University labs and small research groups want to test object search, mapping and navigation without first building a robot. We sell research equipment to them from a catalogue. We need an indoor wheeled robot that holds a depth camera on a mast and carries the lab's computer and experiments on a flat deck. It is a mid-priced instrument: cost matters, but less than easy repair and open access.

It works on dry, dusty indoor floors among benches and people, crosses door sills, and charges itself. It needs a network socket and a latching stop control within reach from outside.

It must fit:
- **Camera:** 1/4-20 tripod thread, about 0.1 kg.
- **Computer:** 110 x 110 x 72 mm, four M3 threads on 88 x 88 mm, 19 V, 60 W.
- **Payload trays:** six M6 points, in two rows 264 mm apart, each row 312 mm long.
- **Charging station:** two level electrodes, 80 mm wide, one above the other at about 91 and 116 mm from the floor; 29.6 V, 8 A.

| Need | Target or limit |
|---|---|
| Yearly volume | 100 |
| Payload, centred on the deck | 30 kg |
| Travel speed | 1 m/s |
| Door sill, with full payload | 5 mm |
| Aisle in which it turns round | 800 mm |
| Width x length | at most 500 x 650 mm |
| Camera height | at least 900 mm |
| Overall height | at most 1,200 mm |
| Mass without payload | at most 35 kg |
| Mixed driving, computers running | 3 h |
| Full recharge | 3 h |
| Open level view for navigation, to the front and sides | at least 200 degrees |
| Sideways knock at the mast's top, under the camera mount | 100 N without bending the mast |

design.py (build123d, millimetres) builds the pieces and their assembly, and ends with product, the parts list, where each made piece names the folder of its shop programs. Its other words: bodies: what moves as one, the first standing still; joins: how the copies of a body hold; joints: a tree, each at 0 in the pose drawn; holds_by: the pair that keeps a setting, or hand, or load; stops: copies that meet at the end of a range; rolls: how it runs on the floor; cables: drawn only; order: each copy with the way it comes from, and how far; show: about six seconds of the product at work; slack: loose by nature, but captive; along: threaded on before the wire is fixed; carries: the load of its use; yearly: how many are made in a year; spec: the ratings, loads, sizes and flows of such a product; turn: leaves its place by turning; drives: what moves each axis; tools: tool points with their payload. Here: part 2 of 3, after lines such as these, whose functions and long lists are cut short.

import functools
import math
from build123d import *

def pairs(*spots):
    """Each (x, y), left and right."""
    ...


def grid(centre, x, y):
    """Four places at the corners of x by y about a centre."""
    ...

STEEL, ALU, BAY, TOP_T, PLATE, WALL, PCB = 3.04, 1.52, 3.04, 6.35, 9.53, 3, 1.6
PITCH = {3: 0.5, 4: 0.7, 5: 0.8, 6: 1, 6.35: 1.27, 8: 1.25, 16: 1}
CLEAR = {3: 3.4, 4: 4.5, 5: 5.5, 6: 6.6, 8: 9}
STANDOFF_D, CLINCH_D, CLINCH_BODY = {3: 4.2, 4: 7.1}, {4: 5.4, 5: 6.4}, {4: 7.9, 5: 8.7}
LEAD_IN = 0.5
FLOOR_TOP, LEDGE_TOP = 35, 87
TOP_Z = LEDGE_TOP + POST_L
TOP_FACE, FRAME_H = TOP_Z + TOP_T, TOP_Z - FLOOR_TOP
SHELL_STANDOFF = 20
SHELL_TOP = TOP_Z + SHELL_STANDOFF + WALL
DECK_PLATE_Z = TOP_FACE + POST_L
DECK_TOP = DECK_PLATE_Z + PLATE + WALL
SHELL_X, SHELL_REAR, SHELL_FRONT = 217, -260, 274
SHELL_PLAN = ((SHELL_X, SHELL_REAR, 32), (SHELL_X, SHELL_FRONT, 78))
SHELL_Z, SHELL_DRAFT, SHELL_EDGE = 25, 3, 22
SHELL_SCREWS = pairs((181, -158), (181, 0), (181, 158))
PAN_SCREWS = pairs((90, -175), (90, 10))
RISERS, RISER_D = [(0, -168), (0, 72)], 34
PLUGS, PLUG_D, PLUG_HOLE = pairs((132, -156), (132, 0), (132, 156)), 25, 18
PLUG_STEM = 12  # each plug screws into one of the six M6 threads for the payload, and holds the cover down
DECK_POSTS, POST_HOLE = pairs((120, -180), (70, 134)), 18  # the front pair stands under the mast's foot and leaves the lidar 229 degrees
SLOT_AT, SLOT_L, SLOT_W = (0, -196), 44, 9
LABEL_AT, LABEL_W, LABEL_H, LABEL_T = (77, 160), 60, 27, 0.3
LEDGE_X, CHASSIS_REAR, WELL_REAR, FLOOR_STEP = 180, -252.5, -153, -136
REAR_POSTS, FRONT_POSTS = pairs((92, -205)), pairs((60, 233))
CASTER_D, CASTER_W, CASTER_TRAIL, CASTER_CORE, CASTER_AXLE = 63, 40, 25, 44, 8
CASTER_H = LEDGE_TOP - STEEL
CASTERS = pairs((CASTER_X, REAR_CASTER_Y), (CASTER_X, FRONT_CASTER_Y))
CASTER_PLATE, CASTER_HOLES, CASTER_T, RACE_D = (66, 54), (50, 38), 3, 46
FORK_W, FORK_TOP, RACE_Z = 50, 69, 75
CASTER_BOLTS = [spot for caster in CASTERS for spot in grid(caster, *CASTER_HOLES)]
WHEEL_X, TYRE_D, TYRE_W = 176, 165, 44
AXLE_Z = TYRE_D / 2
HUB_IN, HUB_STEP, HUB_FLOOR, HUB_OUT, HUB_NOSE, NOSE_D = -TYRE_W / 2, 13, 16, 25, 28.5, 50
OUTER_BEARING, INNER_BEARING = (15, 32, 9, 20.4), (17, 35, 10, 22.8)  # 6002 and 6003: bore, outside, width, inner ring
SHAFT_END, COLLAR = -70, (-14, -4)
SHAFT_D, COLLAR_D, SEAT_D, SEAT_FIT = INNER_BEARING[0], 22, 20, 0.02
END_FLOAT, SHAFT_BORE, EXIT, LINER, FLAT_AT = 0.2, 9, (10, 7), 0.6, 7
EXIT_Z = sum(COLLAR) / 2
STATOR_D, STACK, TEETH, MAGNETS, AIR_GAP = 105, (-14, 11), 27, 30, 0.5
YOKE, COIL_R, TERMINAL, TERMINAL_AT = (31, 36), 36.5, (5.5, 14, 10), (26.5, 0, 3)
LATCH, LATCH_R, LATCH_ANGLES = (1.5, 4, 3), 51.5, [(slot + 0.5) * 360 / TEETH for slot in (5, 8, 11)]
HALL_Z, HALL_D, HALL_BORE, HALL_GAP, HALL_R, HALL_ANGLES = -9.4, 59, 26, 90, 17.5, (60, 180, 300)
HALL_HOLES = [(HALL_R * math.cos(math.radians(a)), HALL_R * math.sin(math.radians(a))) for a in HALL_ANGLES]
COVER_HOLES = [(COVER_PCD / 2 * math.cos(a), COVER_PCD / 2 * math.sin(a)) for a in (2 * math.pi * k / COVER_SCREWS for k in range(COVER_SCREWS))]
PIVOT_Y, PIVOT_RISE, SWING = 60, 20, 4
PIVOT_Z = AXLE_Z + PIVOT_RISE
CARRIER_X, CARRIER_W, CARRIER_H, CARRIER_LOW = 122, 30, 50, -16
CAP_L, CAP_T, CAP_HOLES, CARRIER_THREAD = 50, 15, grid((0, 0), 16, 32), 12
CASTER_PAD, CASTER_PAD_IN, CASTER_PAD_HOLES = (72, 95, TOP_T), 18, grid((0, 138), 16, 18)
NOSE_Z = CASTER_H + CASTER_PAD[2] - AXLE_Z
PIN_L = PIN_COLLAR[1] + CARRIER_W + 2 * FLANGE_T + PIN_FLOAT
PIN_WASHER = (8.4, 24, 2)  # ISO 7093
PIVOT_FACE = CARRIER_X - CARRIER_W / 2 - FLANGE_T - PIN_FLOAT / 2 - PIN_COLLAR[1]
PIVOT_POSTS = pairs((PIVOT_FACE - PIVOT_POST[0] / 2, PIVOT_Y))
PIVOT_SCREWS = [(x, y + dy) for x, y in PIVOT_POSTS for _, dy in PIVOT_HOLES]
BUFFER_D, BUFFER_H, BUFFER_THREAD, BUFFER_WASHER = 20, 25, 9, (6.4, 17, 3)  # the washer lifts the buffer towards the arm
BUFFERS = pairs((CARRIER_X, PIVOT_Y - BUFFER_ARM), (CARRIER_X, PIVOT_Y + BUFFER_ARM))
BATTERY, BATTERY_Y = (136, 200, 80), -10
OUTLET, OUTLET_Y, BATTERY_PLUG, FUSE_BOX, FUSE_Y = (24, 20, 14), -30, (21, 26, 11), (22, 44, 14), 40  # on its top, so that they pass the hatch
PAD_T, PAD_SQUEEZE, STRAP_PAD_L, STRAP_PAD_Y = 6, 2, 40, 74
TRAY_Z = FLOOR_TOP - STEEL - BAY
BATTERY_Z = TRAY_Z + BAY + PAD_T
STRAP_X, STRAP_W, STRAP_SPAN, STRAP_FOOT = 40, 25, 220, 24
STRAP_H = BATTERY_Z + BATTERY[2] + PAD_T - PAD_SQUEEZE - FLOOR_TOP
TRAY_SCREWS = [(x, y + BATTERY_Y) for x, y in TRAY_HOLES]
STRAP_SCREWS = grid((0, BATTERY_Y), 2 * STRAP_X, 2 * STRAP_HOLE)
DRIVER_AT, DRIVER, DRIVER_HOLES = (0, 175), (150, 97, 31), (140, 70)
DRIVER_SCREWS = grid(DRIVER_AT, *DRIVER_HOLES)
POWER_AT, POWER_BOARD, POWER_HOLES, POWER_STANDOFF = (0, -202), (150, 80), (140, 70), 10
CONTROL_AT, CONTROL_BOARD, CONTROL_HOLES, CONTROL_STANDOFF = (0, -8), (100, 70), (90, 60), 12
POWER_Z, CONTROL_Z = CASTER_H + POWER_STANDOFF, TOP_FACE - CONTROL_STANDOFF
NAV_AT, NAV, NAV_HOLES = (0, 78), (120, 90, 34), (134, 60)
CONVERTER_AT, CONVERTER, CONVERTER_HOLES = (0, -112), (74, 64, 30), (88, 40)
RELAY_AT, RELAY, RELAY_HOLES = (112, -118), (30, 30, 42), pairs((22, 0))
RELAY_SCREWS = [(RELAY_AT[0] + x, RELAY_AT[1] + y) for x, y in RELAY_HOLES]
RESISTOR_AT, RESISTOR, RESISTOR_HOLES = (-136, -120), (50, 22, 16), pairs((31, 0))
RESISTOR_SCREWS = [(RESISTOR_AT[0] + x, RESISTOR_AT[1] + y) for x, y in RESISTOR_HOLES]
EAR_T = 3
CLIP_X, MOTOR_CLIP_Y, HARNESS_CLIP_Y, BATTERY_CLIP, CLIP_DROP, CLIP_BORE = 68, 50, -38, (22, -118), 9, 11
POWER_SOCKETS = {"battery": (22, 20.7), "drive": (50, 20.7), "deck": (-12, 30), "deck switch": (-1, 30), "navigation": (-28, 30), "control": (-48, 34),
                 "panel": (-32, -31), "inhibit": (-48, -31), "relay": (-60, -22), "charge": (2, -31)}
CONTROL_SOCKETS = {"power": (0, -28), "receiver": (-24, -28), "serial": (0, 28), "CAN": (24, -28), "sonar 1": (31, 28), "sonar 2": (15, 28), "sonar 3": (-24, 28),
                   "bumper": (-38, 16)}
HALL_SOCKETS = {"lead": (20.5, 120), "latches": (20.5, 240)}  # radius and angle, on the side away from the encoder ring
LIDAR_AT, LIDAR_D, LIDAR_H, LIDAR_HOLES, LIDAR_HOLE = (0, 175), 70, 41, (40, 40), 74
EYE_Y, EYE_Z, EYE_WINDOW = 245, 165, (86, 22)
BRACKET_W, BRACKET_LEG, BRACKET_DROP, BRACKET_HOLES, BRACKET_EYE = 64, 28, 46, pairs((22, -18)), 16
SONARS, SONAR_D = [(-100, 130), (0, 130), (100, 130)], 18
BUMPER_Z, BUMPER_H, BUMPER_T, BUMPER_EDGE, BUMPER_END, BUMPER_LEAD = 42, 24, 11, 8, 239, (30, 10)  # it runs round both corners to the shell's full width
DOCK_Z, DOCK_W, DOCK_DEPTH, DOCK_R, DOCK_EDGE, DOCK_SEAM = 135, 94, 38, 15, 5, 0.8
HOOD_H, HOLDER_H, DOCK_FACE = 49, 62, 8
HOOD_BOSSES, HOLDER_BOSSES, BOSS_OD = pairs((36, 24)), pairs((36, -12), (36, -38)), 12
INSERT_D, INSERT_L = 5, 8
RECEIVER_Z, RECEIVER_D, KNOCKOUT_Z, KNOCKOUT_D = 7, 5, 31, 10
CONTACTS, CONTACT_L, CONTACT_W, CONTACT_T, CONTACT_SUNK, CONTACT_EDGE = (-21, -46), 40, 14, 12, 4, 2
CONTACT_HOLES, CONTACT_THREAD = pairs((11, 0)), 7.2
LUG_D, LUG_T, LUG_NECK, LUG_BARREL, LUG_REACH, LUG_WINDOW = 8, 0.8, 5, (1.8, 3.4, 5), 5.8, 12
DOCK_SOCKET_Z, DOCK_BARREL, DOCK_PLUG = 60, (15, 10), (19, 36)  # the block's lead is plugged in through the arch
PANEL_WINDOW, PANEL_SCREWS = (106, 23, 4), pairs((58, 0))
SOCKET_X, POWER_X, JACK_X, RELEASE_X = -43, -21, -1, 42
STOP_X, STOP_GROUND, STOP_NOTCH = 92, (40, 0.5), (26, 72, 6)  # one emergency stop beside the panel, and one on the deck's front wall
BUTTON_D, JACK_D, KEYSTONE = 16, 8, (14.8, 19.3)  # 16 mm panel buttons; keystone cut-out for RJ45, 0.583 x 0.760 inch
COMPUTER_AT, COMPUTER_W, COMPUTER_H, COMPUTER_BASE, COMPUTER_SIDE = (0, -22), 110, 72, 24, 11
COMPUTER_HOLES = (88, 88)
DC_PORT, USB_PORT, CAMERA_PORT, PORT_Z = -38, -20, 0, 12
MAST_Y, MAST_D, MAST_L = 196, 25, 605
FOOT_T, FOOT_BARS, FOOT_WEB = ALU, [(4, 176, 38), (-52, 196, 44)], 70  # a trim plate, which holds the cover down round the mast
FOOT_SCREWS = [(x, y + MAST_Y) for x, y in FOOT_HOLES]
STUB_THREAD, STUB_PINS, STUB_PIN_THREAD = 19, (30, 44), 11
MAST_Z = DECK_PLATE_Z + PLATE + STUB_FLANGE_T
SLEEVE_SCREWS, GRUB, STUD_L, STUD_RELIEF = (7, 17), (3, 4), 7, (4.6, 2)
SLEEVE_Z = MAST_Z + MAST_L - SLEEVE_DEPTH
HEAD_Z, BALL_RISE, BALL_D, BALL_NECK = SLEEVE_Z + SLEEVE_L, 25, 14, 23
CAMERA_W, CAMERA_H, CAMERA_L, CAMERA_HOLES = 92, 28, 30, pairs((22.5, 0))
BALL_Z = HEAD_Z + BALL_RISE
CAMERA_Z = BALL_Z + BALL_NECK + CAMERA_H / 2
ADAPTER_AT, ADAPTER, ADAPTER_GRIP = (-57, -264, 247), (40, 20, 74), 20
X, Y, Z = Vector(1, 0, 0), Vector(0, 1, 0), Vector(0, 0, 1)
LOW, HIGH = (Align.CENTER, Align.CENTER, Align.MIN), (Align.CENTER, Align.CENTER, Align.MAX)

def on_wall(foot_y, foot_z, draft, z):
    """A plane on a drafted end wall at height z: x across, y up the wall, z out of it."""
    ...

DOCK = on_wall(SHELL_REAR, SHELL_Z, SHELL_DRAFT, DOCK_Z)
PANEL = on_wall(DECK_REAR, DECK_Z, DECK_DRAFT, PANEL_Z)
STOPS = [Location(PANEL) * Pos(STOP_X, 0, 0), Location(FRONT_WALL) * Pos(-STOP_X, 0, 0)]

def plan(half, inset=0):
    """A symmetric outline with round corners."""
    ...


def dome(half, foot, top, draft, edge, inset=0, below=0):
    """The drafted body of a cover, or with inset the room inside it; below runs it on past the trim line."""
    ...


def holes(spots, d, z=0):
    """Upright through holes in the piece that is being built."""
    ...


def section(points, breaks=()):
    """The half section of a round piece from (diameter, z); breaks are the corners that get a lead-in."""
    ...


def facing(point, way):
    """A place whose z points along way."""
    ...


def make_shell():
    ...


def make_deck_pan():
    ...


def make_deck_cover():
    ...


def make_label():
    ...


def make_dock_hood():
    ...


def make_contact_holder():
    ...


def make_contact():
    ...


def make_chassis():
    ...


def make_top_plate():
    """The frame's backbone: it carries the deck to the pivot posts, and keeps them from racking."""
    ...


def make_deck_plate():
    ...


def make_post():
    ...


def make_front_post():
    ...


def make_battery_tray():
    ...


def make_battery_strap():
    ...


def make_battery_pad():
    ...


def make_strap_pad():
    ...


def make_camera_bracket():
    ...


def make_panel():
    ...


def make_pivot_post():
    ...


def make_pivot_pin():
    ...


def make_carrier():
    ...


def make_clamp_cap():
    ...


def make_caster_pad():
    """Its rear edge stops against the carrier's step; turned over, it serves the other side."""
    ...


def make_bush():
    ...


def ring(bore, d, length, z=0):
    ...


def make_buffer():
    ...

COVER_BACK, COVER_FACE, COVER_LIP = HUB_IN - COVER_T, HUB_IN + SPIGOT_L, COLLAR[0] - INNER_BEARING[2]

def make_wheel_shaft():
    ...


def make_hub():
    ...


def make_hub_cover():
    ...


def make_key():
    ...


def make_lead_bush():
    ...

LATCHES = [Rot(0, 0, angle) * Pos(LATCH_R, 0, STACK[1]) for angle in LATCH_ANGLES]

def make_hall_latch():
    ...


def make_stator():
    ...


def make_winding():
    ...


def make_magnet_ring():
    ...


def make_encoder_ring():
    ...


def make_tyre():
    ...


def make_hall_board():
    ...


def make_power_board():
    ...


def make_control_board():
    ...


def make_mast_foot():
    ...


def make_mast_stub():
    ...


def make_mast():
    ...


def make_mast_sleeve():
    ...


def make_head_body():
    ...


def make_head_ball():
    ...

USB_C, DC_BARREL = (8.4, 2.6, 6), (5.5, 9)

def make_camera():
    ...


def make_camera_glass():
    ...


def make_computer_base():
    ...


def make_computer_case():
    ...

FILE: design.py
def make_computer_side():
    with BuildPart() as side:
        with Locations(((COMPUTER_W - COMPUTER_SIDE) / 2, 0, COMPUTER_BASE)):
            Box(COMPUTER_SIDE, COMPUTER_W, COMPUTER_H - COMPUTER_BASE, align=LOW)
        fillet(side.edges().filter_by(Axis.Z).group_by(Axis.X)[-1], 4)
    return side.part


def make_caster_plate():
    with BuildPart() as plate:
        with BuildSketch(Plane.XY.offset(CASTER_H)):
            RectangleRounded(*CASTER_PLATE, 6)
        extrude(amount=-CASTER_T)
        revolve(section([(0, RACE_Z + 0.05), (RACE_D, RACE_Z + 0.05), (RACE_D, RACE_Z + 2), (RACE_D - 8, CASTER_H - CASTER_T), (0, CASTER_H - CASTER_T)]), Axis.Z)
        revolve(section([(0, FORK_TOP - 5), (18, FORK_TOP - 5), (18, FORK_TOP - CASTER_T - 0.05), (12, FORK_TOP - CASTER_T - 0.05), (12, RACE_Z + 1), (0, RACE_Z + 1)]), Axis.Z)
        holes(grid((0, 0), *CASTER_HOLES), CLEAR[6], CASTER_H)
    return plate.part


def make_caster_fork():
    axle, inner = (-CASTER_TRAIL, CASTER_D / 2), FORK_W - 2 * CASTER_T
    with BuildPart() as fork:
        with BuildSketch(Plane.YZ):
            Polygon((-27, FORK_TOP), (axle[0] - 10, axle[1]), (axle[0] + 8, axle[1] - 6), (RACE_D / 2, FORK_TOP - 9), (RACE_D / 2, FORK_TOP), align=None)
            with Locations(axle):
                Circle(10)
        extrude(amount=FORK_W / 2, both=True)
        fillet(fork.faces().sort_by(Axis.Z)[-1].edges().filter_by(Axis.Y), CASTER_T + 1)
        with Locations((0, 0, FORK_TOP - CASTER_T)):
            Box(inner, 2 * CASTER_D, CASTER_D, align=HIGH, mode=Mode.SUBTRACT)
        revolve(section([(0, FORK_TOP), (RACE_D - 6, FORK_TOP), (RACE_D, RACE_Z - 2), (RACE_D, RACE_Z), (0, RACE_Z)]), Axis.Z)
        with Locations((0, 0, RACE_Z)):
            Hole(6.04, RACE_Z - CASTER_D)
        with Locations(facing((FORK_W / 2, *axle), X)):  # axle bolt with its head and nut
            Cylinder(CASTER_AXLE / 2, FORK_W + 13, align=HIGH)
        with BuildSketch(Plane.YZ.offset(FORK_W / 2), Plane.YZ.offset(-FORK_W / 2 - 5.5)):
            with Locations(axle):
                RegularPolygon(6.5, 6, major_radius=False)
        extrude(amount=5.5)
    return fork.part


def make_caster_wheel():
    hub, rim = FORK_W / 2 - CASTER_T - 0.2, CASTER_W / 2
    half = [(CASTER_AXLE + 0.08, hub), (20, hub), (20, rim - 4), (CASTER_CORE - 6, rim - 4), (CASTER_CORE - 4, rim), (CASTER_CORE, rim)]
    with BuildPart() as wheel:
        revolve(section([*[(d, -z) for d, z in half], *reversed(half)]), Axis.Z)
    return wheel.part


def make_caster_tread():
    with BuildPart() as tread:
        add(ring(CASTER_CORE, CASTER_D, CASTER_W, -CASTER_W / 2))
        fillet(tread.edges().filter_by(GeomType.CIRCLE).group_by(SortBy.RADIUS)[-1], 6)
    return tread.part


def make_battery():
    with BuildPart() as battery:
        Box(*BATTERY, align=LOW)
        fillet(battery.edges(), 5)
        with Locations((0, OUTLET_Y, BATTERY[2])):  # keyed outlet
            Box(*OUTLET, align=LOW)
        with Locations((0, OUTLET_Y - OUTLET[1] / 2, BATTERY[2] + OUTLET[2] / 2)):
            Box(BATTERY_PLUG[0] - 3, OUTLET[1], BATTERY_PLUG[2] - 3, mode=Mode.SUBTRACT)
        with Locations((0, FUSE_Y, BATTERY[2])):  # main fuse, under its cap
            Box(*FUSE_BOX, align=LOW)
    return battery.part


def make_battery_plug():
    with BuildPart() as plug:
        Box(*BATTERY_PLUG, align=(Align.CENTER, Align.MAX, Align.CENTER))
        Box(BATTERY_PLUG[0] - 3, OUTLET[1], BATTERY_PLUG[2] - 3 + 0.03)
    return plug.part


def eared_case(size, pitch, length):
    """A finned case on a base plate of that length, with four M4 clearance holes."""
    with BuildPart() as case:
        with BuildSketch():
            RectangleRounded(length, size[1], 3)
        extrude(amount=EAR_T)
        Box(*size, align=LOW)
        with Locations((0, 0, size[2])):
            with GridLocations(8, 0, int(size[0] // 8) - 1, 1):
                Box(4, size[1], 10, mode=Mode.SUBTRACT)
        holes(grid((0, 0), *pitch), CLEAR[4])
    return case.part


DRIVER_PLUGS = {name: 21 * (k - 2.5) for k, name in enumerate(("left motor", "resistor", "inhibit", "data", "supply", "right motor"))}
DRIVER_PLUG = (18, 10, DRIVER[2] + 6)


def make_motor_driver():
    with BuildPart() as driver:
        add(eared_case((DRIVER[0] - 24, *DRIVER[1:]), DRIVER_HOLES, DRIVER[0]))
        with Locations(*[(x, (DRIVER_PLUG[1] - DRIVER[1]) / 2) for x in DRIVER_PLUGS.values()]):
            Box(*DRIVER_PLUG, align=LOW)
    return driver.part


def footed_case(size, spots):
    """A case on a foot with two M4 clearance holes."""
    with BuildPart() as case:
        with BuildSketch():
            SlotCenterToCenter(2 * spots[1][0], 12)
        extrude(amount=EAR_T)
        Box(*size, align=LOW)
        holes(spots, CLEAR[4])
    return case.part


def make_drive_relay():
    return footed_case(RELAY, RELAY_HOLES)


def make_brake_resistor():
    return footed_case(RESISTOR, RESISTOR_HOLES)


def make_navigation_computer():
    with BuildPart() as computer:
        add(eared_case(NAV, NAV_HOLES, NAV_HOLES[0] + 10))
        with Locations((0, -NAV[1] / 2, 16)):
            with GridLocations(20, 0, 5, 1):
                Box(14, 8, 10)
    return computer.part


def make_converter():
    return eared_case(CONVERTER, CONVERTER_HOLES, CONVERTER_HOLES[0] + 10)


def make_lidar():
    with BuildPart() as lidar:
        revolve(section([(0, 0), (LIDAR_D, 0), (LIDAR_D, 21), (LIDAR_D - 6, 23), (LIDAR_D - 10, LIDAR_H - 3), (LIDAR_D - 16, LIDAR_H), (0, LIDAR_H)]), Axis.Z)
        with Locations(*grid((0, 0), *LIDAR_HOLES)):
            Cylinder(1.5, 7, align=LOW, mode=Mode.SUBTRACT)
    return lidar.part


def make_sonar():
    with BuildPart() as sonar:
        barb = [(SONAR_D - 2, -16), (SONAR_D + 2, -4.5), (SONAR_D + 0.8, -4.5)]
        revolve(section([(0, -16), *barb, (SONAR_D + 0.8, 0), (23, 0), (21, 2), (15, 2), (15, 1.5), (0, 1.5)]), Axis.Z)
    return sonar.part


def make_bumper():
    with BuildPart() as bumper:
        extrude(Plane.XY.offset(BUMPER_Z) * plan(SHELL_PLAN, -BUMPER_T), amount=BUMPER_H / 2, both=True)
        fillet(bumper.faces().filter_by(Plane.XY).edges(), BUMPER_EDGE)
        add(dome(SHELL_PLAN, SHELL_Z, SHELL_TOP, SHELL_DRAFT, SHELL_EDGE), mode=Mode.SUBTRACT)
        split(bisect_by=Plane.XZ.offset(-BUMPER_END), keep=Keep.BOTTOM)
    return bumper.part


def make_receiver():
    with BuildPart() as receiver:
        Cylinder(RECEIVER_D / 2, WALL + 1, align=LOW)
        Cylinder(RECEIVER_D / 2 + 0.5, 3, align=HIGH)
    return receiver.part


def make_cable_lug():
    barrel, width = ring(*LUG_BARREL, LUG_NECK), LUG_BARREL[1]
    tab = LUG_REACH - width / 2
    with BuildPart() as lug:
        with BuildSketch():
            Circle(LUG_D / 2)
            Rectangle(width, tab, align=(Align.CENTER, Align.MAX))
        extrude(amount=LUG_T)
        holes([(0, 0)], CLEAR[4])
        with Locations((0, -tab)):
            Box(width, LUG_T, LUG_NECK + LUG_T, align=(Align.CENTER, Align.MAX, Align.MIN))
        with Locations((0, -LUG_REACH)):
            add(barrel)
    return lug.part


def make_deck_plug():
    with BuildPart() as plug:
        stem = [(0, -PLUG_STEM), (6, -PLUG_STEM), (6, 1 - WALL), (PLUG_HOLE - 1, 1 - WALL), (PLUG_HOLE - 1, 0)]
        revolve(section([*stem, (PLUG_D, 0), (PLUG_D, 1.5), (PLUG_D - 2, 2.5), (0, 2.5)], (1, 3)), Axis.Z)
    return plug.part


def make_slot_grommet():
    with BuildPart() as grommet:
        with BuildSketch():
            SlotOverall(SLOT_L + 4, SLOT_W + 4)
        extrude(amount=1.2)
        with BuildSketch():
            SlotOverall(SLOT_L + 0.4, SLOT_W + 0.4)
        extrude(amount=-WALL)
        with BuildSketch(Plane.XY.offset(-WALL)):
            SlotOverall(SLOT_L + 2, SLOT_W + 2)
        extrude(amount=-1)
        with BuildSketch(Plane.XY.offset(1.2)):
            SlotOverall(SLOT_L - 4, SLOT_W - 4)
        extrude(amount=-WALL, mode=Mode.SUBTRACT)
    return grommet.part


def make_grommet():
    bore, lip = RISER_D - 5, RISER_D + 4
    with BuildPart() as grommet:
        revolve(section([(bore, -1.5), (lip, -1.5), (lip, 0), (RISER_D + 0.2, 0), (RISER_D + 0.2, TOP_T), (lip, TOP_T), (lip, TOP_T + 1.5), (bore, TOP_T + 1.5)]), Axis.Z)
    return grommet.part


def make_cable_clip():
    with BuildPart() as clip:
        with BuildSketch():
            RectangleRounded(19, 19, 2)
        extrude(amount=CLIP_DROP - CLIP_BORE / 2 - 1)
        with BuildSketch(Plane.XZ):
            with Locations((0, CLIP_DROP)):
                Circle(CLIP_BORE / 2 + 1.5)
                Circle(CLIP_BORE / 2, mode=Mode.SUBTRACT)
        extrude(amount=2.5, both=True)
    return clip.part


BUTTON_L, BUTTON_THREAD = 28, 12


def make_button():
    with BuildPart() as button:
        revolve(section([(0, -BUTTON_L), (14, -BUTTON_L), (14, -BUTTON_THREAD), (BUTTON_D, -BUTTON_THREAD), (BUTTON_D, 0), (18.5, 0), (17.5, 2), (12, 2), (12, 0), (0, 0)]), Axis.Z)
    return button.part


def make_button_cap():
    with BuildPart() as cap:
        Cylinder(5.8, 2.5, align=LOW)
        chamfer(cap.edges().sort_by(Axis.Z)[-1], LEAD_IN)
    return cap.part


def make_stop_button():
    with BuildPart() as button:
        revolve(section([(0, -BUTTON_L), (14, -BUTTON_L), (14, -BUTTON_THREAD), (BUTTON_D, -BUTTON_THREAD), (BUTTON_D, 0), (24, 0), (24, 6), (0, 6)]), Axis.Z)
    return button.part


def make_stop_head():
    with BuildPart() as head:
        revolve(section([(0, 6), (18, 6), (18, 11), (29, 14), (29, 18), (22, 22), (0, 22)]), Axis.Z)
    return head.part


def make_button_nut():
    return ring(BUTTON_D, 19.6, 3)


def make_dock_socket():
    barrel, length = DOCK_BARREL
    with BuildPart() as socket:
        revolve(section([(0, -BUTTON_THREAD), (BUTTON_D, -BUTTON_THREAD), (BUTTON_D, 0), (20, 0), (20, 2), (barrel, 2), (barrel, length), (0, length)], (6,)), Axis.Z)
    return socket.part


def make_dock_plug():
    (barrel, length), (d, end) = DOCK_BARREL, DOCK_PLUG
    with BuildPart() as plug:
        revolve(section([(0, length), (barrel, length), (barrel, 2), (d, 2), (d, end - 12), (10, end), (0, end)], (2,)), Axis.Z)
    return plug.part


def make_jack():
    with BuildPart() as jack:
        revolve(section([(0, -13), (6.5, -13), (6.5, -8), (JACK_D, -8), (JACK_D, 0), (10, 0), (10, 2), (DC_BARREL[0], 2), (DC_BARREL[0], 2 - DC_BARREL[1]), (0, 2 - DC_BARREL[1])]), Axis.Z)
    return jack.part


RJ45, KEYSTONE_FACE = (11.7, 8, 12), (14.5, 16)


def make_network_socket():
    with BuildPart() as socket:
        Box(*KEYSTONE_FACE, 1.5, align=LOW)
        Box(KEYSTONE[0] - 0.2, KEYSTONE[1] - 0.2, BUTTON_L, align=HIGH)
        with Locations((0, 0, -ALU)):  # shoulders behind the panel
            Box(KEYSTONE[0] - 0.2, KEYSTONE[1] + 2.4, 2, align=HIGH)
        with BuildSketch(Plane.YZ):  # hook and latch in front of it
            edge = KEYSTONE[1] / 2
            Polygon((-edge + 0.1, 0), (edge - 0.1, 0), (edge + 0.4, 0.1), (edge - 0.5, 1.5), (-edge + 0.5, 1.5), (-edge - 0.4, 0.1), align=None)
        extrude(amount=4, both=True)
        with Locations((0, 0, 1.5)):
            Box(*RJ45, align=HIGH, mode=Mode.SUBTRACT)
    return socket.part


PLUG_L = 20


def make_network_plug():
    with BuildPart() as plug:
        Box(RJ45[0], RJ45[1] + 0.03, RJ45[2], align=HIGH)
        with BuildSketch():
            RectangleRounded(13, 10, 2.5)
        extrude(amount=PLUG_L * 0.6, taper=6)
    return plug.part


def make_usb_plug():
    with BuildPart() as plug:
        with BuildSketch():
            SlotOverall(USB_C[0], USB_C[1] + 0.03)
        extrude(amount=-USB_C[2])
        with BuildSketch():
            RectangleRounded(12, 6.5, 2.5)
        extrude(amount=PLUG_L - 6)
        Cylinder(2.6, PLUG_L, align=LOW)
    return plug.part


def make_dc_plug():
    with BuildPart() as plug:
        revolve(section([(0, -DC_BARREL[1]), (DC_BARREL[0], -DC_BARREL[1]), (DC_BARREL[0], 0), (9.5, 0), (9.5, PLUG_L - 7), (5.5, PLUG_L), (0, PLUG_L)]), Axis.Z)
    return plug.part


FERRITE_D, FERRITE_L = 15, 26


def make_ferrite():
    with BuildPart() as ferrite:
        add(ring(4, FERRITE_D, FERRITE_L, -FERRITE_L / 2))
        fillet(ferrite.edges().filter_by(GeomType.CIRCLE).group_by(SortBy.RADIUS)[-1], 3)
    return ferrite.part


def make_adapter():
    with BuildPart() as adapter:
        Box(*ADAPTER)
        fillet(adapter.edges(), 6)
        with Locations(facing((0, 0, ADAPTER[2] / 2), Z), facing((0, 0, -ADAPTER[2] / 2), -Z)):
            Hole(2, ADAPTER_GRIP)
    return adapter.part


# Standard parts


def hex_socket(top, key, depth):
    with BuildSketch(Plane.XY.offset(top)) as socket:
        RegularPolygon(key / 2, 6, major_radius=False)
    extrude(socket.sketch, amount=-depth, mode=Mode.SUBTRACT)


@functools.cache
def button_screw(d, length):
    """ISO 7380."""
    head, height, key = 1.9 * d if d < 6 else 1.75 * d, 0.55 * d, {3: 2, 4: 2.5, 5: 3, 6: 4, 8: 5}[d]
    with BuildPart() as screw:
        with BuildSketch(Plane.XZ):
            with BuildLine():
                Polyline((head / 5, height), (0, height), (0, -length), (0.4 * d, -length), (d / 2, 0.1 * d - length), (d / 2, 0), (head / 2, 0), (head / 2, 0.15 * height))
                RadiusArc((head / 2, 0.15 * height), (head / 5, height), -0.55 * head)
            make_face()
        revolve(axis=Axis.Z)
        hex_socket(height, key, 0.6 * height)
    return screw.part


@functools.cache
def cap_screw(d, length):
    """ISO 4762."""
    head, key = {3: (5.5, 2.5), 4: (7, 3), 6: (10, 5), 8: (13, 6)}[d]
    with BuildPart() as screw:
        revolve(section([(0, -length), (0.8 * d, -length), (d, 0.1 * d - length), (d, 0), (head, 0), (head, 0.9 * d), (0.9 * head, d), (0, d)]), Axis.Z)
        hex_socket(d, key, 0.55 * d)
    return screw.part


@functools.cache
def sunk_screw(d, length):
    """ISO 10642."""
    with BuildPart() as screw:
        revolve(section([(0, -length), (0.8 * d, -length), (d, 0.1 * d - length), (d, -0.62 * d), (2.24 * d, 0), (0, 0)]), Axis.Z)
        hex_socket(0, 2 * d / 3, 0.44 * d)
    return screw.part


def set_screw(d, length):
    """ISO 4026."""
    with BuildPart() as screw:
        revolve(section([(0, -length), (0.78 * d, -length), (d, 0.12 * d - length), (d, 0), (0, 0)]), Axis.Z)
        hex_socket(0, d / 2, 0.4 * d)
    return screw.part


@functools.cache
def nut(d, flats, height):
    with BuildPart() as part:
        with BuildSketch():
            RegularPolygon(flats / 2, 6, major_radius=False)
            Circle(d / 2, mode=Mode.SUBTRACT)
        extrude(amount=height)
    return part.part


@functools.cache
def lock_nut():
    """ISO 7040 M6."""
    with BuildPart() as part:
        add(nut(6, 10, 5.2))
        add(ring(6, 9, 1.8, 5.2))
    return part.part


@functools.cache
def clinch_nut(d):
    with BuildPart() as part:
        revolve(section([(d, -0.9), (CLINCH_D[d], -0.9), (CLINCH_D[d], 0), (CLINCH_BODY[d], 0), (CLINCH_BODY[d], 2), (d, 2)]), Axis.Z)
    return part.part


def bearing(sizes):
    """The inner and the outer ring."""
    bore, outside, width, inner = sizes
    return ring(bore, inner, width), ring(inner + 0.1, outside, width)


def above(spots, z):
    return [Pos(x, y, z) for x, y in spots]


def below(spots, z):
    return [Pos(x, y, z) * Rot(180, 0, 0) for x, y in spots]


SIDES = {"left": -1, "right": 1}
WHEELS = [Location(Plane((side * WHEEL_X, 0, AXLE_Z), x_dir=Z, z_dir=side * X)) for side in SIDES.values()]
CARRIERS = [Pos(side * CARRIER_X, 0, AXLE_Z) for side in SIDES.values()]
PINS = [facing((side * PIVOT_FACE, PIVOT_Y, PIVOT_Z), side * X) for side in SIDES.values()]
BUSHES = [place * facing((side * CARRIER_W / 2, PIVOT_Y, PIVOT_RISE), side * X) for place in CARRIERS for side in (-1, 1)]
CASTER_PADS = [CARRIERS[0] * Pos(0, 0, NOSE_Z) * Rot(0, 180, 0), CARRIERS[1] * Pos(0, 0, NOSE_Z - CASTER_PAD[2])]
DOCK_SOCKET = facing((0, WELL_REAR, DOCK_SOCKET_Z), -Y)
OUTLET_AT = (0, BATTERY_Y + OUTLET_Y - OUTLET[1] / 2, BATTERY_Z + BATTERY[2] + OUTLET[2] / 2)
ROLLERS = [facing((x, y - CASTER_TRAIL, CASTER_D / 2), X) for x, y in CASTERS]
CAMERAS = [Pos(0, MAST_Y, CAMERA_Z), Pos(0, EYE_Y, EYE_Z)]
COMPUTER = Pos(*COMPUTER_AT, DECK_TOP)
ON_DOCK, ON_PANEL = Location(DOCK), Location(PANEL) * Pos(0, 0, ALU)
LUGS = [ON_DOCK * place for place in below([(0, y) for y in CONTACTS], DOCK_DEPTH - CONTACT_SUNK)]
SONAR_Y = [on_wall(SHELL_FRONT, SHELL_Z, SHELL_DRAFT, z - 11.5).origin.Y for _, z in SONARS]
COMPUTER_REAR, COMPUTER_FRONT, PORT_H = COMPUTER_AT[1] - COMPUTER_W / 2, COMPUTER_AT[1] + COMPUTER_W / 2, DECK_TOP + PORT_Z
FERRITE_AT = (-46, -203, DECK_TOP + FERRITE_D / 2)


def pointing(point, way):
    """A plug's place: its lead leaves along way, and its width lies along x."""
    return Location(Plane(point, x_dir=X, z_dir=way))


if __name__ == "__main__":
    shaft, key, lead_bush, stator, winding, hall_board = make_wheel_shaft(), make_key(), make_lead_bush(), make_stator(), make_winding(), make_hall_board()
    hub, hub_cover, magnet_ring, encoder_ring, tyre = make_hub(), make_hub_cover(), make_magnet_ring(), make_encoder_ring(), make_tyre()
    hub_race, hub_bearing = bearing(OUTER_BEARING)
    cover_race, cover_bearing = bearing(INNER_BEARING)
    carrier, cap, bush, caster_pad, pivot_post, pin = make_carrier(), make_clamp_cap(), make_bush(), make_caster_pad(), make_pivot_post(), make_pivot_pin()
    front_post, buffer, washer, latch = make_front_post(), make_buffer(), ring(*PIN_WASHER), make_hall_latch()
    buffer_washer, stop_button, stop_head, stop_ground = ring(*BUFFER_WASHER), make_stop_button(), make_stop_head(), ring(BUTTON_D + 0.3, *STOP_GROUND)
    caster_plate, caster_fork, caster_wheel, caster_tread = make_caster_plate(), make_caster_fork(), make_caster_wheel(), make_caster_tread()
    post, strap, strap_pad, contact, grommet, sonar = make_post(), make_battery_strap(), make_strap_pad(), make_contact(), make_grommet(), make_sonar()
    camera, glass, deck_plug, usb_plug, dc_plug = make_camera(), make_camera_glass(), make_deck_plug(), make_usb_plug(), make_dc_plug()
    button, button_cap, button_nut, grub = make_button(), make_button_cap(), make_button_nut(), set_screw(*GRUB)
    insert, clip, lug = ring(4, INSERT_D, INSERT_L, -INSERT_L), make_cable_clip(), make_cable_lug()
    shell_standoff, power_standoff, control_standoff = ring(4, STANDOFF_D[4], SHELL_STANDOFF), ring(3, STANDOFF_D[3], POWER_STANDOFF), ring(3, STANDOFF_D[3], CONTROL_STANDOFF)
    buttons = [ON_PANEL * Pos(x, 0, 0) for x in (POWER_X, RELEASE_X)]
    straps = pairs((STRAP_X, BATTERY_Y))
    bracket = Pos(0, EYE_Y - CAMERA_L / 2, TOP_Z)

    assembly = Compound(children=[
        Location() * make_chassis(),  # Chassis-1
        *[place * caster_plate for place in above(CASTERS, 0)],  # Caster plate
        *[place * caster_fork for place in above(CASTERS, 0)],  # Caster fork
        *[place * caster_wheel for place in ROLLERS],  # Caster wheel
        *[place * caster_tread for place in ROLLERS],  # Caster tread
        *[place * button_screw(6, 14) for place in above(CASTER_BOLTS[:8], LEDGE_TOP)],  # Caster screw
        *[place * button_screw(6, 18) for place in above(CASTER_BOLTS[8:], AXLE_Z + NOSE_Z)],  # Front caster screw
        *[place * lock_nut() for place in below(CASTER_BOLTS, CASTER_H - CASTER_T)],  # Caster nut
        *[place * post for place in above(REAR_POSTS, LEDGE_TOP) + above(DECK_POSTS, TOP_FACE)],  # Post
        *[place * front_post for place in above(FRONT_POSTS, FLOOR_TOP)],  # Front post
        *[place * button_screw(6, 12) for place in below(REAR_POSTS, CASTER_H) + below(FRONT_POSTS + PIVOT_SCREWS, FLOOR_TOP - STEEL)],  # Post screw
        *[place * button_screw(6, 16) for place in above(REAR_POSTS + FRONT_POSTS + PIVOT_SCREWS, TOP_FACE) + below(DECK_POSTS, TOP_Z)],  # Top screw

        *[place * Rot(0, 0, turn) * pivot_post for place, turn in zip(above(PIVOT_POSTS, FLOOR_TOP), (180, 0))],  # Pivot post
        *[place * pin for place in PINS],  # Pivot pin
        *[place * Pos(0, 0, PIN_L) * washer for place in PINS],  # Pivot washer
        *[place * Pos(0, 0, PIN_L + PIN_WASHER[2]) * button_screw(8, 16) for place in PINS],  # Pivot screw
        *[place * buffer_washer for place in above(BUFFERS, FLOOR_TOP)],  # Buffer washer
        *[place * buffer for place in above(BUFFERS, FLOOR_TOP + BUFFER_WASHER[2])],  # Buffer
        *[place * button_screw(6, 14) for place in below(BUFFERS, FLOOR_TOP - STEEL)],  # Buffer screw
        *[place * carrier for place in CARRIERS],  # Carrier
        *[place * bush for place in BUSHES],  # Bush
        *[place * Pos(0, 0, FLAT_AT) * cap for place in CARRIERS],  # Clamp cap
        *[place * hole * cap_screw(6, 25) for place in CARRIERS for hole in above(CAP_HOLES, FLAT_AT + CAP_T)],  # Cap screw
        *[place * caster_pad for place in CASTER_PADS],  # Caster pad
        *[place * hole * button_screw(6, 16) for place in CARRIERS for hole in below(CASTER_PAD_HOLES, NOSE_Z - CASTER_PAD[2])],  # Pad screw

        *[place * shaft for place in WHEELS],  # Wheel shaft
        *[place * key for place in WHEELS],  # Key
        *[place * lead_bush for place in WHEELS],  # Lead bush
        *[place * stator for place in WHEELS],  # Stator
        *[place * winding for place in WHEELS],  # Winding
        *[place * slot * latch for place in WHEELS for slot in LATCHES],  # Hall latch
        *[place * Pos(0, 0, HALL_Z) * Rot(180, 0, 0) * hall_board for place in WHEELS],  # Hall board
        *[place * hole * button_screw(3, 6) for place in WHEELS for hole in below(HALL_HOLES, HALL_Z - PCB)],  # Hall screw
        *[place * hub for place in WHEELS],  # Hub
        *[place * magnet_ring for place in WHEELS],  # Magnet ring
        *[place * tyre for place in WHEELS],  # Tyre
        *[place * Pos(0, 0, HUB_FLOOR) * hub_race for place in WHEELS],  # Hub bearing inner
        *[place * Pos(0, 0, HUB_FLOOR) * hub_bearing for place in WHEELS],  # Hub bearing outer
        *[place * hub_cover for place in WHEELS],  # Hub cover
        *[place * encoder_ring for place in WHEELS],  # Encoder ring
        *[place * Pos(0, 0, COVER_LIP) * cover_race for place in WHEELS],  # Cover bearing inner
        *[place * Pos(0, 0, COVER_LIP) * cover_bearing for place in WHEELS],  # Cover bearing outer
        *[place * hole * button_screw(4, 12) for place in WHEELS for hole in below(COVER_HOLES, COVER_BACK)],  # Cover screw

        *[place * clinch_nut(5) for place in above(TRAY_SCREWS, FLOOR_TOP) + below(STRAP_SCREWS, FLOOR_TOP - STEEL)],  # Bay nut
        *[place * clinch_nut(4) for place in below(DRIVER_SCREWS + RELAY_SCREWS + RESISTOR_SCREWS, FLOOR_TOP - STEEL)],  # Clinch nut
        Pos(0, BATTERY_Y, TRAY_Z) * make_battery_tray(),  # Battery tray-1
        *[place * button_screw(5, 10) for place in below(TRAY_SCREWS, TRAY_Z)],  # Tray screw
        Pos(0, BATTERY_Y, TRAY_Z + BAY) * make_battery_pad(),  # Battery pad-1
        Pos(0, BATTERY_Y, BATTERY_Z) * make_battery(),  # Battery-1
        Pos(*OUTLET_AT) * make_battery_plug(),  # Battery plug-1
        *[place * strap for place in above(straps, FLOOR_TOP)],  # Battery strap
        *[place * Pos(0, y, 0) * strap_pad for place in above(straps, FLOOR_TOP + STRAP_H - PAD_T) for y in (-STRAP_PAD_Y, STRAP_PAD_Y)],  # Strap pad
        *[place * button_screw(5, 10) for place in above(STRAP_SCREWS, FLOOR_TOP + BAY)],  # Strap screw
        Pos(*DRIVER_AT, FLOOR_TOP) * make_motor_driver(),  # Motor driver-1
        *[place * button_screw(4, 10) for place in above(DRIVER_SCREWS, FLOOR_TOP + EAR_T)],  # Driver screw
        Pos(*RELAY_AT, FLOOR_TOP) * make_drive_relay(),  # Drive relay-1
        *[place * button_screw(4, 10) for place in above(RELAY_SCREWS, FLOOR_TOP + EAR_T)],  # Relay screw
        Pos(*RESISTOR_AT, FLOOR_TOP) * make_brake_resistor(),  # Brake resistor-1
        *[place * button_screw(4, 10) for place in above(RESISTOR_SCREWS, FLOOR_TOP + EAR_T)],  # Resistor screw
        DOCK_SOCKET * make_dock_socket(),  # Dock socket-1
        DOCK_SOCKET * make_dock_plug(),  # Dock plug-1
        DOCK_SOCKET * Pos(0, 0, -STEEL) * Rot(180, 0, 0) * button_nut,  # Socket nut-1
        *[place * power_standoff for place in above(grid(POWER_AT, *POWER_HOLES), CASTER_H)],  # Power standoff
        Pos(*POWER_AT, POWER_Z) * make_power_board(),  # Power board-1
        *[place * button_screw(3, 6) for place in above(grid(POWER_AT, *POWER_HOLES), POWER_Z + PCB) + below(grid(CONTROL_AT, *CONTROL_HOLES), CONTROL_Z - PCB)],  # Board screw

        Pos(0, 0, TOP_Z) * make_top_plate(),  # Top plate-1
        *[place * shell_standoff for place in above(SHELL_SCREWS + PAN_SCREWS, TOP_Z)],  # Shell standoff
        *[place * control_standoff for place in below(grid(CONTROL_AT, *CONTROL_HOLES), TOP_FACE)],  # Control standoff
        Pos(*CONTROL_AT, CONTROL_Z) * Rot(0, 180, 0) * make_control_board(),  # Control board-1
        *[place * grommet for place in above(RISERS, TOP_Z)],  # Grommet
        *[place * clip for place in below(pairs((CLIP_X, MOTOR_CLIP_Y), (CLIP_X, HARNESS_CLIP_Y)) + [BATTERY_CLIP], TOP_Z)],  # Cable clip
        Pos(*LIDAR_AT, TOP_FACE) * make_lidar(),  # Lidar-1
        *[place * button_screw(3, 12) for place in below(grid(LIDAR_AT, *LIDAR_HOLES), TOP_Z)],  # Lidar screw
        bracket * make_camera_bracket(),  # Camera bracket-1
        *[bracket * hole * button_screw(4, 8) for hole in below(BRACKET_HOLES, -ALU)],  # Bracket screw
        *[place * camera for place in CAMERAS],  # Camera
        *[place * glass for place in CAMERAS],  # Camera glass
        *[bracket * facing((x, -ALU, EYE_Z - TOP_Z), -Y) * button_screw(3, 6) for x, _ in CAMERA_HOLES],  # Camera screw

        Location() * make_shell(),  # Shell-1
        *[place * button_screw(4, 10) for place in above(SHELL_SCREWS, SHELL_TOP)],  # Shell screw
        ON_DOCK * Pos(LABEL_AT[0], LABEL_AT[1] - DOCK_Z, 0) * make_label(),  # Label-1
        ON_DOCK * make_dock_hood(),  # Dock hood-1
        ON_DOCK * make_contact_holder(),  # Contact holder-1
        *[ON_DOCK * place * insert for place in below(HOOD_BOSSES + HOLDER_BOSSES, 0)],  # Insert
        *[ON_DOCK * place * button_screw(4, 10) for place in below(HOOD_BOSSES + HOLDER_BOSSES, -WALL)],  # Dock screw
        *[ON_DOCK * Pos(0, y, DOCK_DEPTH - CONTACT_SUNK) * contact for y in CONTACTS],  # Contact
        *[ON_DOCK * Pos(0, y, 0) * place * button_screw(4, 10) for y in CONTACTS for place in below(CONTACT_HOLES, DOCK_DEPTH - DOCK_FACE)],  # Contact screw
        *[place * lug for place in LUGS],  # Cable lug
        *[place * Pos(0, 0, LUG_T) * button_screw(4, 6) for place in LUGS],  # Lug screw
        ON_DOCK * Pos(0, RECEIVER_Z, DOCK_DEPTH - WALL - 1) * make_receiver(),  # Dock receiver-1

        *[facing((x, y, z), Y) * sonar for (x, z), y in zip(SONARS, SONAR_Y)],  # Sonar
        Location() * make_bumper(),  # Bumper-1

        Location() * make_deck_pan(),  # Deck pan-1
        *[place * button_screw(4, 12) for place in above(PAN_SCREWS, SHELL_TOP + WALL)],  # Pan screw
        Pos(0, 0, DECK_PLATE_Z) * make_deck_plate(),  # Deck plate-1
        *[place * sunk_screw(6, 20) for place in above(DECK_POSTS, DECK_PLATE_Z + PLATE)],  # Deck screw
        Pos(*NAV_AT, DECK_PLATE_Z) * Rot(0, 180, 0) * make_navigation_computer(),  # Navigation computer-1
        Pos(*CONVERTER_AT, DECK_PLATE_Z) * Rot(0, 180, 0) * make_converter(),  # Converter-1
        *[place * button_screw(4, 10) for place in below(grid(NAV_AT, *NAV_HOLES) + grid(CONVERTER_AT, *CONVERTER_HOLES), DECK_PLATE_Z - EAR_T)],  # Unit screw
        Location() * make_deck_cover(),  # Deck cover-1
        *[place * deck_plug for place in above(PLUGS, DECK_TOP)],  # Deck plug
        Pos(*SLOT_AT, DECK_TOP) * make_slot_grommet(),  # Slot grommet-1
        Location(PANEL) * make_panel(),  # Panel-1
        *[ON_PANEL * place * button_screw(3, 8) for place in above(PANEL_SCREWS, 0)],  # Panel screw
        *[ON_PANEL * place * nut(3, 5.5, 2.4) for place in below(PANEL_SCREWS, -ALU - WALL)],  # Panel nut
        *[place * button for place in buttons],  # Ring button
        *[place * button_cap for place in buttons],  # Ring button cap
        *[place * stop_ground for place in STOPS],  # Stop ground
        *[place * Pos(0, 0, STOP_GROUND[1]) * stop_button for place in STOPS],  # Stop button
        *[place * Pos(0, 0, STOP_GROUND[1]) * stop_head for place in STOPS],  # Stop button cap
        *[place * Pos(0, 0, -t) * Rot(180, 0, 0) * button_nut for places, t in ((buttons, ALU), (STOPS, WALL)) for place in places],  # Button nut
        ON_PANEL * Pos(JACK_X, 0, 0) * make_jack(),  # Jack-1
        ON_PANEL * Pos(JACK_X, 0, -ALU) * Rot(180, 0, 30) * nut(8, 13, 4),  # Jack nut-1
        ON_PANEL * Pos(SOCKET_X, 0, 0) * make_network_socket(),  # Network socket-1

        COMPUTER * make_computer_base(),  # Computer base-1
        COMPUTER * make_computer_case(),  # Computer case-1
        COMPUTER * make_computer_side(),  # Computer side-1
        *[place * button_screw(3, 8) for place in below(grid(COMPUTER_AT, *COMPUTER_HOLES), DECK_TOP - WALL)],  # Computer screw
        Pos(0, MAST_Y, DECK_TOP) * make_mast_foot(),  # Mast foot-1
        *[place * button_screw(5, 12) for place in above(FOOT_SCREWS, DECK_TOP + FOOT_T)],  # Foot screw
        Pos(0, MAST_Y, MAST_Z) * make_mast_stub(),  # Mast stub-1
        Pos(0, MAST_Y, DECK_PLATE_Z) * Rot(180, 0, 0) * cap_screw(8, 25),  # Stub screw-1
        Pos(0, MAST_Y, MAST_Z) * make_mast(),  # Mast-1
        *[facing((0, MAST_Y + MAST_D / 2, MAST_Z + z), Y) * button_screw(4, 10) for z in STUB_PINS],  # Mast screw
        Pos(0, MAST_Y, SLEEVE_Z) * make_mast_sleeve(),  # Mast sleeve-1
        *[facing((0, MAST_Y + MAST_D / 2 + GRUB[1], SLEEVE_Z + z), Y) * grub for z in SLEEVE_SCREWS],  # Sleeve screw
        Pos(0, MAST_Y, HEAD_Z) * make_head_body(),  # Head body-1
        Pos(0, MAST_Y, BALL_Z) * make_head_ball(),  # Head ball-1

        *[place * pointing((0, -CAMERA_L / 2, 0), -Y) * usb_plug for place in CAMERAS],  # USB plug
        pointing((CAMERA_PORT, COMPUTER_FRONT, PORT_H), Y) * usb_plug,  # USB plug-3
        pointing((USB_PORT, COMPUTER_REAR, PORT_H), -Y) * usb_plug,  # USB plug-4
        pointing((DC_PORT, COMPUTER_REAR, PORT_H), -Y) * dc_plug,  # DC plug-1
        ON_PANEL * Pos(JACK_X, 0, 2) * dc_plug,  # DC plug-2
        ON_PANEL * Pos(SOCKET_X, 0, 1.5) * make_network_plug(),  # Network plug-1
        facing(FERRITE_AT, Y) * make_ferrite(),  # Ferrite-1
        Pos(*ADAPTER_AT) * make_adapter(),  # Network adapter-1
    ])


def copies(piece, *numbers):
    return [f"{piece}-{n}" for n in numbers]


def run(piece, first, last):
    return copies(piece, *range(first, last + 1))


def made(folder, material, finish):
    return {"folder": folder, "material": material, "finish": finish}


def bought(name, finish, material, grams, **more):
    return {"bought": name, "finish": finish, "material": material, "grams": grams, **more}


def thread(d, start, end, male=False, pitch=None):
    return {"male": male, "d": d, "pitch": pitch or PITCH[d], "from": list(start), "to": list(end)}


def put(names, way=Z, travel=40):
    return {"put": [names] if isinstance(names, str) else names, "from": list(way), "travel": travel}


def group(name, first, *steps):
    return {"group": name, "steps": [{"put": [first]}, *steps]}


def caster_steps(n, screws):
    nuts = [{"put": copies("Caster nut", first, first + 2), "path": [[side * 25, 0, 0], [0, 0, -80]]} for first, side in ((4 * n - 3, -1), (4 * n - 2, 1))]
    return [put([f"Caster {part}-{n}" for part in ("plate", "fork", "wheel", "tread")], -Z, 60), *nuts, put(screws, Z, 25)]


def wheel_steps(n, name, out):
    """One side's hub motor, carrier, front caster and pivot post; out points away from the robot."""
    return [
        group(f"{name} hub", f"Hub-{n}", put(f"Tyre-{n}", -out, 60), put([f"Hub bearing inner-{n}", f"Hub bearing outer-{n}"], -out, 60), put(f"Magnet ring-{n}", -out, 50)),
        group(f"{name} cover", f"Hub cover-{n}", put([f"Cover bearing inner-{n}", f"Cover bearing outer-{n}"], out, 20), put(f"Encoder ring-{n}", out, 20)),
        group(f"{name} motor", f"Wheel shaft-{n}", put([f"Key-{n}", f"Lead bush-{n}"], Z, 20), put([f"Stator-{n}", f"Winding-{n}", *run("Hall latch", 3 * n - 2, 3 * n)], out, 50),
              put(f"Hall board-{n}", -out, 70), put(run("Hall screw", 3 * n - 2, 3 * n), -out, 20),
              put(f"@{name} hub", out, 60), put(f"@{name} cover", -out, 70), put(run("Cover screw", 8 * n - 7, 8 * n), -out, 20)),
        group(f"{name} carrier", f"Carrier-{n}", put(f"Bush-{2 * n - 1}", -X, 20), put(f"Bush-{2 * n}", X, 20),
              put(f"Caster pad-{n}", -Z), put(run("Pad screw", 4 * n - 3, 4 * n), -Z, 20), *caster_steps(n + 2, run("Front caster screw", 4 * n - 3, 4 * n))),
        group(f"{name} drive", f"Pivot post-{n}", put(f"Pivot pin-{n}", out, 25), put(f"@{name} carrier", out, 45), put(f"Pivot washer-{n}", out, 10), put(f"Pivot screw-{n}", out, 20),
              put(f"@{name} motor", out, 50), put(f"Clamp cap-{n}", Z, 30), put(run("Cap screw", 4 * n - 3, 4 * n), Z, 35)),
    ]


def lead(d, finish, *points, body="frame"):
    """A cable through points; each is a place, or a body and a place."""
    named = [p if isinstance(p[0], str) else (body, p) for p in points]
    spots = [Vector(p) for _, p in named]
    ways = [(spots[min(k + 1, len(spots) - 1)] - here).normalized() if k == 0 else (here - spots[k - 1]).normalized() if k == len(spots) - 1
            else ((spots[k + 1] - here).normalized() + (here - spots[k - 1]).normalized()).normalized() for k, here in enumerate(spots)]
    return {"d": d, "finish": finish, "through": [[on, list(spot), list(way)] for (on, _), spot, way in zip(named, spots, ways)]}


GREY, BLACK, BRIGHT = "#3c4045 plastic", "black plastic", "aluminium"
MOTOR = "frameless outer-rotor servo motor 105 x 25, 24 V 160 W, 8 N m, with three Hall latches"
CASTER = "plate swivel castor 63 x 40, polyurethane tread, 80 kg"
DEPTH_CAMERA = "stereo depth camera, USB 5 V 2.5 W"
DECK_COMPUTER = "embedded graphics computer 110 x 110 x 72, 19 V 60 W"
BALL_HEAD = "mini ball head with clamp screw, 1/4-20"
RING_BUTTON = "latching push button switch 16 mm with lit ring, 30 V 2 A"
STOP_BUTTON = "latching emergency stop 16 mm with red mushroom head 29, positively opening contact, 30 V 2 A"
CORNERS = ["rear left", "rear right", "front left", "front right"]
BUTTON_THREADS = [thread(BUTTON_D, (0, 0, 0), (0, 0, -BUTTON_THREAD), male=True)]
SCREWS = {"Caster screw": "ISO7380 M6x14", "Caster nut": "ISO7040 M6", "Post screw": "ISO7380 M6x12", "Top screw": "ISO7380 M6x16", "Cap screw": "ISO4762 M6x25",
          "Front caster screw": "ISO7380 M6x18", "Pad screw": "ISO7380 M6x16", "Pivot screw": "ISO7380 M8x16", "Buffer screw": "ISO7380 M6x14", "Resistor screw": "ISO7380 M4x10",
          "Hall screw": "ISO7380 M3x6", "Cover screw": "ISO7380 M4x12", "Tray screw": "ISO7380 M5x10", "Strap screw": "ISO7380 M5x10", "Driver screw": "ISO7380 M4x10",
          "Relay screw": "ISO7380 M4x10", "Board screw": "ISO7380 M3x6", "Lidar screw": "ISO7380 M3x12", "Bracket screw": "ISO7380 M4x8", "Camera screw": "ISO7380 M3x6",
          "Shell screw": "ISO7380 M4x10", "Dock screw": "ISO7380 M4x10", "Contact screw": "ISO7380 M4x10", "Pan screw": "ISO7380 M4x12", "Deck screw": "ISO10642 M6x20",
          "Unit screw": "ISO7380 M4x10", "Panel nut": "ISO4032 M3", "Computer screw": "ISO7380 M3x8", "Foot screw": "ISO7380 M5x12", "Stub screw": "ISO4762 M8x25",
          "Mast screw": "ISO7380 M4x10", "Sleeve screw": "ISO4026 M3x4", "Insert": "INSERT M4x8", "Jack": "JACK 5.5x2.1", "Jack nut": "ISO4035 M8x1",
          "Bay nut": "CLINCH M5", "Clinch nut": "CLINCH M4", "Lug screw": "ISO7380 M4x6",
          "Shell standoff": "STANDOFF M4x20", "Power standoff": "STANDOFF M3x10", "Control standoff": "STANDOFF M3x12",
          "Hub bearing inner": "BEARING 6002", "Hub bearing outer": "BEARING 6002", "Cover bearing inner": "BEARING 6003", "Cover bearing outer": "BEARING 6003"}


def power(socket, rise=0):
    """The top of a plug on the power board."""
    x, y = POWER_SOCKETS[socket]
    return (POWER_AT[0] + x, POWER_AT[1] + y, POWER_Z + PCB + 8 + rise)


def heavy(socket, pole):
    """Out of a plug at the power board's front edge; pole is 1 for plus and -1 for minus."""
    x, y, z = POWER_AT[0] + POWER_SOCKETS[socket][0] + 5.5 * pole, POWER_AT[1] + POWER_BOARD[1] / 2, POWER_Z + PCB + 5.5
    return [(x, y, z), (x, y + 18, z)]


def control(socket, drop=0):
    """The foot of a plug on the control board, which hangs face down."""
    x, y = CONTROL_SOCKETS[socket]
    return (CONTROL_AT[0] - x, CONTROL_AT[1] + y, CONTROL_Z - PCB - 8 - drop)


def driver(plug, x=0):
    """Down into a plug on the motor driver."""
    return [(DRIVER_AT[0] + DRIVER_PLUGS[plug] + x, DRIVER_AT[1] + (DRIVER_PLUG[1] - DRIVER[1]) / 2, FLOOR_TOP + DRIVER_PLUG[2] + rise) for rise in (26, 0)]


def navigation(port, out=0):
    return (NAV_AT[0] + 20 * port, NAV_AT[1] - NAV[1] / 2 - 4 - out, DECK_PLATE_Z - 16)


def riser(n, x, y, way=1):
    """Up (or down) through the top plate, the shell and the pan."""
    return [(RISERS[n][0] + x, RISERS[n][1] + y, z) for z in (TOP_Z - 8, SHELL_TOP + 10)[::way]]


def clipped(x, y, way):
    """Through a clip under the top plate, forward or back."""
    return [(x, y + way * along, TOP_Z - CLIP_DROP) for along in (-6, 6)]


def at(place, *point):
    return tuple((place * Pos(*point)).position)


def motor_leads(name, side, wheel):
    """From the driver into the hollow shaft, and on inside the motor; there all leads stay outboard of the Hall board, away from the encoder ring."""
    on, x = f"{name} carrier", side * CLIP_X
    polar = lambda r, angle, z: at(wheel * Rot(0, 0, angle), r, 0, z)
    socket = lambda which, rise: polar(HALL_SOCKETS[which][0], -HALL_SOCKETS[which][1], HALL_Z + 4.5 + rise)
    way_out = lambda y, z: [at(wheel, -z, y, EXIT_Z - 14), at(wheel, 1.6 - 0.7 * z, y, EXIT_Z - 2.4 + 0.7 * z), at(wheel, 7, y, EXIT_Z + z), at(wheel, COLLAR_D / 2 + 1, y, EXIT_Z + z)]
    return [
        lead(8, CORD, *driver(f"{name} motor")[::-1], (side * 60, 118, 146), (x, 88, 179), *clipped(x, MOTOR_CLIP_Y, -1), (x, 14, 178), (side * 72, -20, 158), (side * 79, -32, 124),
             (on, (side * 81, -18, AXLE_Z + 14)), (on, at(wheel, 1, 0, SHAFT_END - 8)), (on, at(wheel, 0, 0, SHAFT_END + 2)), (on, at(wheel, 0, 0, EXIT_Z - 14))),
        *[lead(2.1, finish, *way_out(y, z), at(wheel, 20, (y + end) / 2, EXIT_Z + 1.2 + z), at(wheel, TERMINAL_AT[0] - 1, end, -2), at(wheel, TERMINAL_AT[0], end, TERMINAL_AT[2]), body=on)
          for finish, y, z, end in (("yellow plastic", 0.6, 1.1, -4.5), ("green plastic", 0.8, -1.1, 0), ("blue plastic", 2.7, 0, 4.5))],
        lead(3, SIGNAL, *way_out(-2.2, 0), polar(21, -20, -7.6), polar(25, -45, -7.2), polar(26, -70, -6.6), polar(26, -95, 0), polar(26, -125, 8), polar(25, -145, 5),
             polar(22, -134, 0), socket("lead", 0), body=on),
        *[lead(1.4, SIGNAL, polar(LATCH_R - 1, angle, STACK[1]), polar(LATCH_R - 4, angle, STACK[1] + 2.6), polar(COIL_R + 3, angle, STACK[1] + 2.9), polar(YOKE[0] + 1, angle, STACK[1] + 2.4),
               polar(26, (angle + 120) / 2, STACK[1] - 3), polar(HALL_SOCKETS["latches"][0], 120 + 5 * (k - 1), HALL_Z + 4.5), body=on) for k, angle in enumerate(LATCH_ANGLES)],
    ]


CORD, RED, SIGNAL = "black rubber", "red plastic", "grey plastic"
RELAY_TOP, CONVERTER_Z = FLOOR_TOP + RELAY[2], DECK_PLATE_Z - 12
DOCK_JOINT, PANEL_JOINT = (0, -248.5, 96), (24, -156, 256)
ADAPTER_TOP, ADAPTER_FOOT = ADAPTER_AT[2] + ADAPTER[2] / 2, ADAPTER_AT[2] - ADAPTER[2] / 2

# Rails
#   25.6 V, 40 A   battery with its own fuse > power board > drive relay (70 A) > motor driver, by 6 mm2 wires and XT90 plugs.
#                  The driver draws 9 A a channel at rating, and limits itself to 18 A (460 W).
#   Phases         driver > each hub motor, three 1.5 mm2 FEP cores: 14 A at 8 N m, and 26 A at 15 N m for some seconds
#   25.6 V, 7 A    battery > blade fuse F2 (7.5 A) > main relay K1 (power button) > deck converter, 12 V converter and the stop loop
#   19 V, 5 A      deck converter > panel jack > deck computer, which feeds the mast camera and the network adapter over USB
#   12 V, 3 A      power board > navigation computer (lidar and front camera over USB), control board, and by the CAN lead the driver's logic
#   5 V, 3.3 V     control board > three sonars, dock receiver, bumper, inertial sensor; CAN to the driver, serial line to the navigation computer
#   5 V            motor driver > each Hall board (the encoder's read head, and on to the three Hall latches), in the motor lead
#   29.6 V, 8 A    dock contacts > diodes D1 and D6 > blade fuse F3 (15 A) > battery, which gets 29.2 V. The control board senses the dock, and by default switches
#                  the deck converter off: a full charge takes 2.6 h so, and 4.3 h with everything running.
#   Stop loop      resettable fuse F4 (0.5 A) > two emergency stops in series, normally closed > the driver's inhibit input, the precharge resistor,
#                  and the drive relay's coil > the control board's switch Q1. When it opens the driver stops switching and the drives lose their power;
#                  the driver's logic keeps its 12 V, and brakes by shorting the windings. The control board reads the relay's output:
#                  it closes the relay only when precharged, and sees a welded contact.
#   Bumper         normally closed, on an input of the control board: it stops forward motion, and the robot can back away
#   Braking        the pack takes the energy; above 30 V the driver's chopper burns it in the brake resistor, and D8 clamps the 12 V converter's input
#   The release button lets the wheels run free: panel > power board > control board. There is no fan but the deck computer's own.
#   The controller keeps to 1 m/s and 1 m/s2, and to 0.25 m/s where lidar or sonars see something near.
CABLES = [
    # The battery's leads hang from a clip over the hatch; their loop lets the pack down through the floor for its plug and its fuse
    *[lead(5, finish, *heavy("battery", pole), (BATTERY_CLIP[0] + 4 * pole, -128, 118), (BATTERY_CLIP[0] + 3 * pole, -138, 152), (BATTERY_CLIP[0] + 2.6 * pole, -138, 176),
           *clipped(BATTERY_CLIP[0] + 2.6 * pole, BATTERY_CLIP[1], 1), (16 + 2 * pole, -86 + 2 * pole, 172), (-16, -76 + 3.2 * pole, 150), (-56 - 3.4 * pole, -92, 143),
           (-44 - 1.5 * pole, -122 - 2.4 * pole, 138), (-10 + 2.4 * pole, -116 - 2.4 * pole, 131),
           *[(5.5 * pole, OUTLET_AT[1] - BATTERY_PLUG[1] - back, OUTLET_AT[2]) for back in (14, 0)]) for pole, finish in ((1, RED), (-1, CORD))],
    lead(5, RED, *heavy("drive", 1), (72, -126, 106), (96, -120, 108), (RELAY_AT[0] - 6, RELAY_AT[1], RELAY_TOP + 12), (RELAY_AT[0] - 6, RELAY_AT[1], RELAY_TOP)),
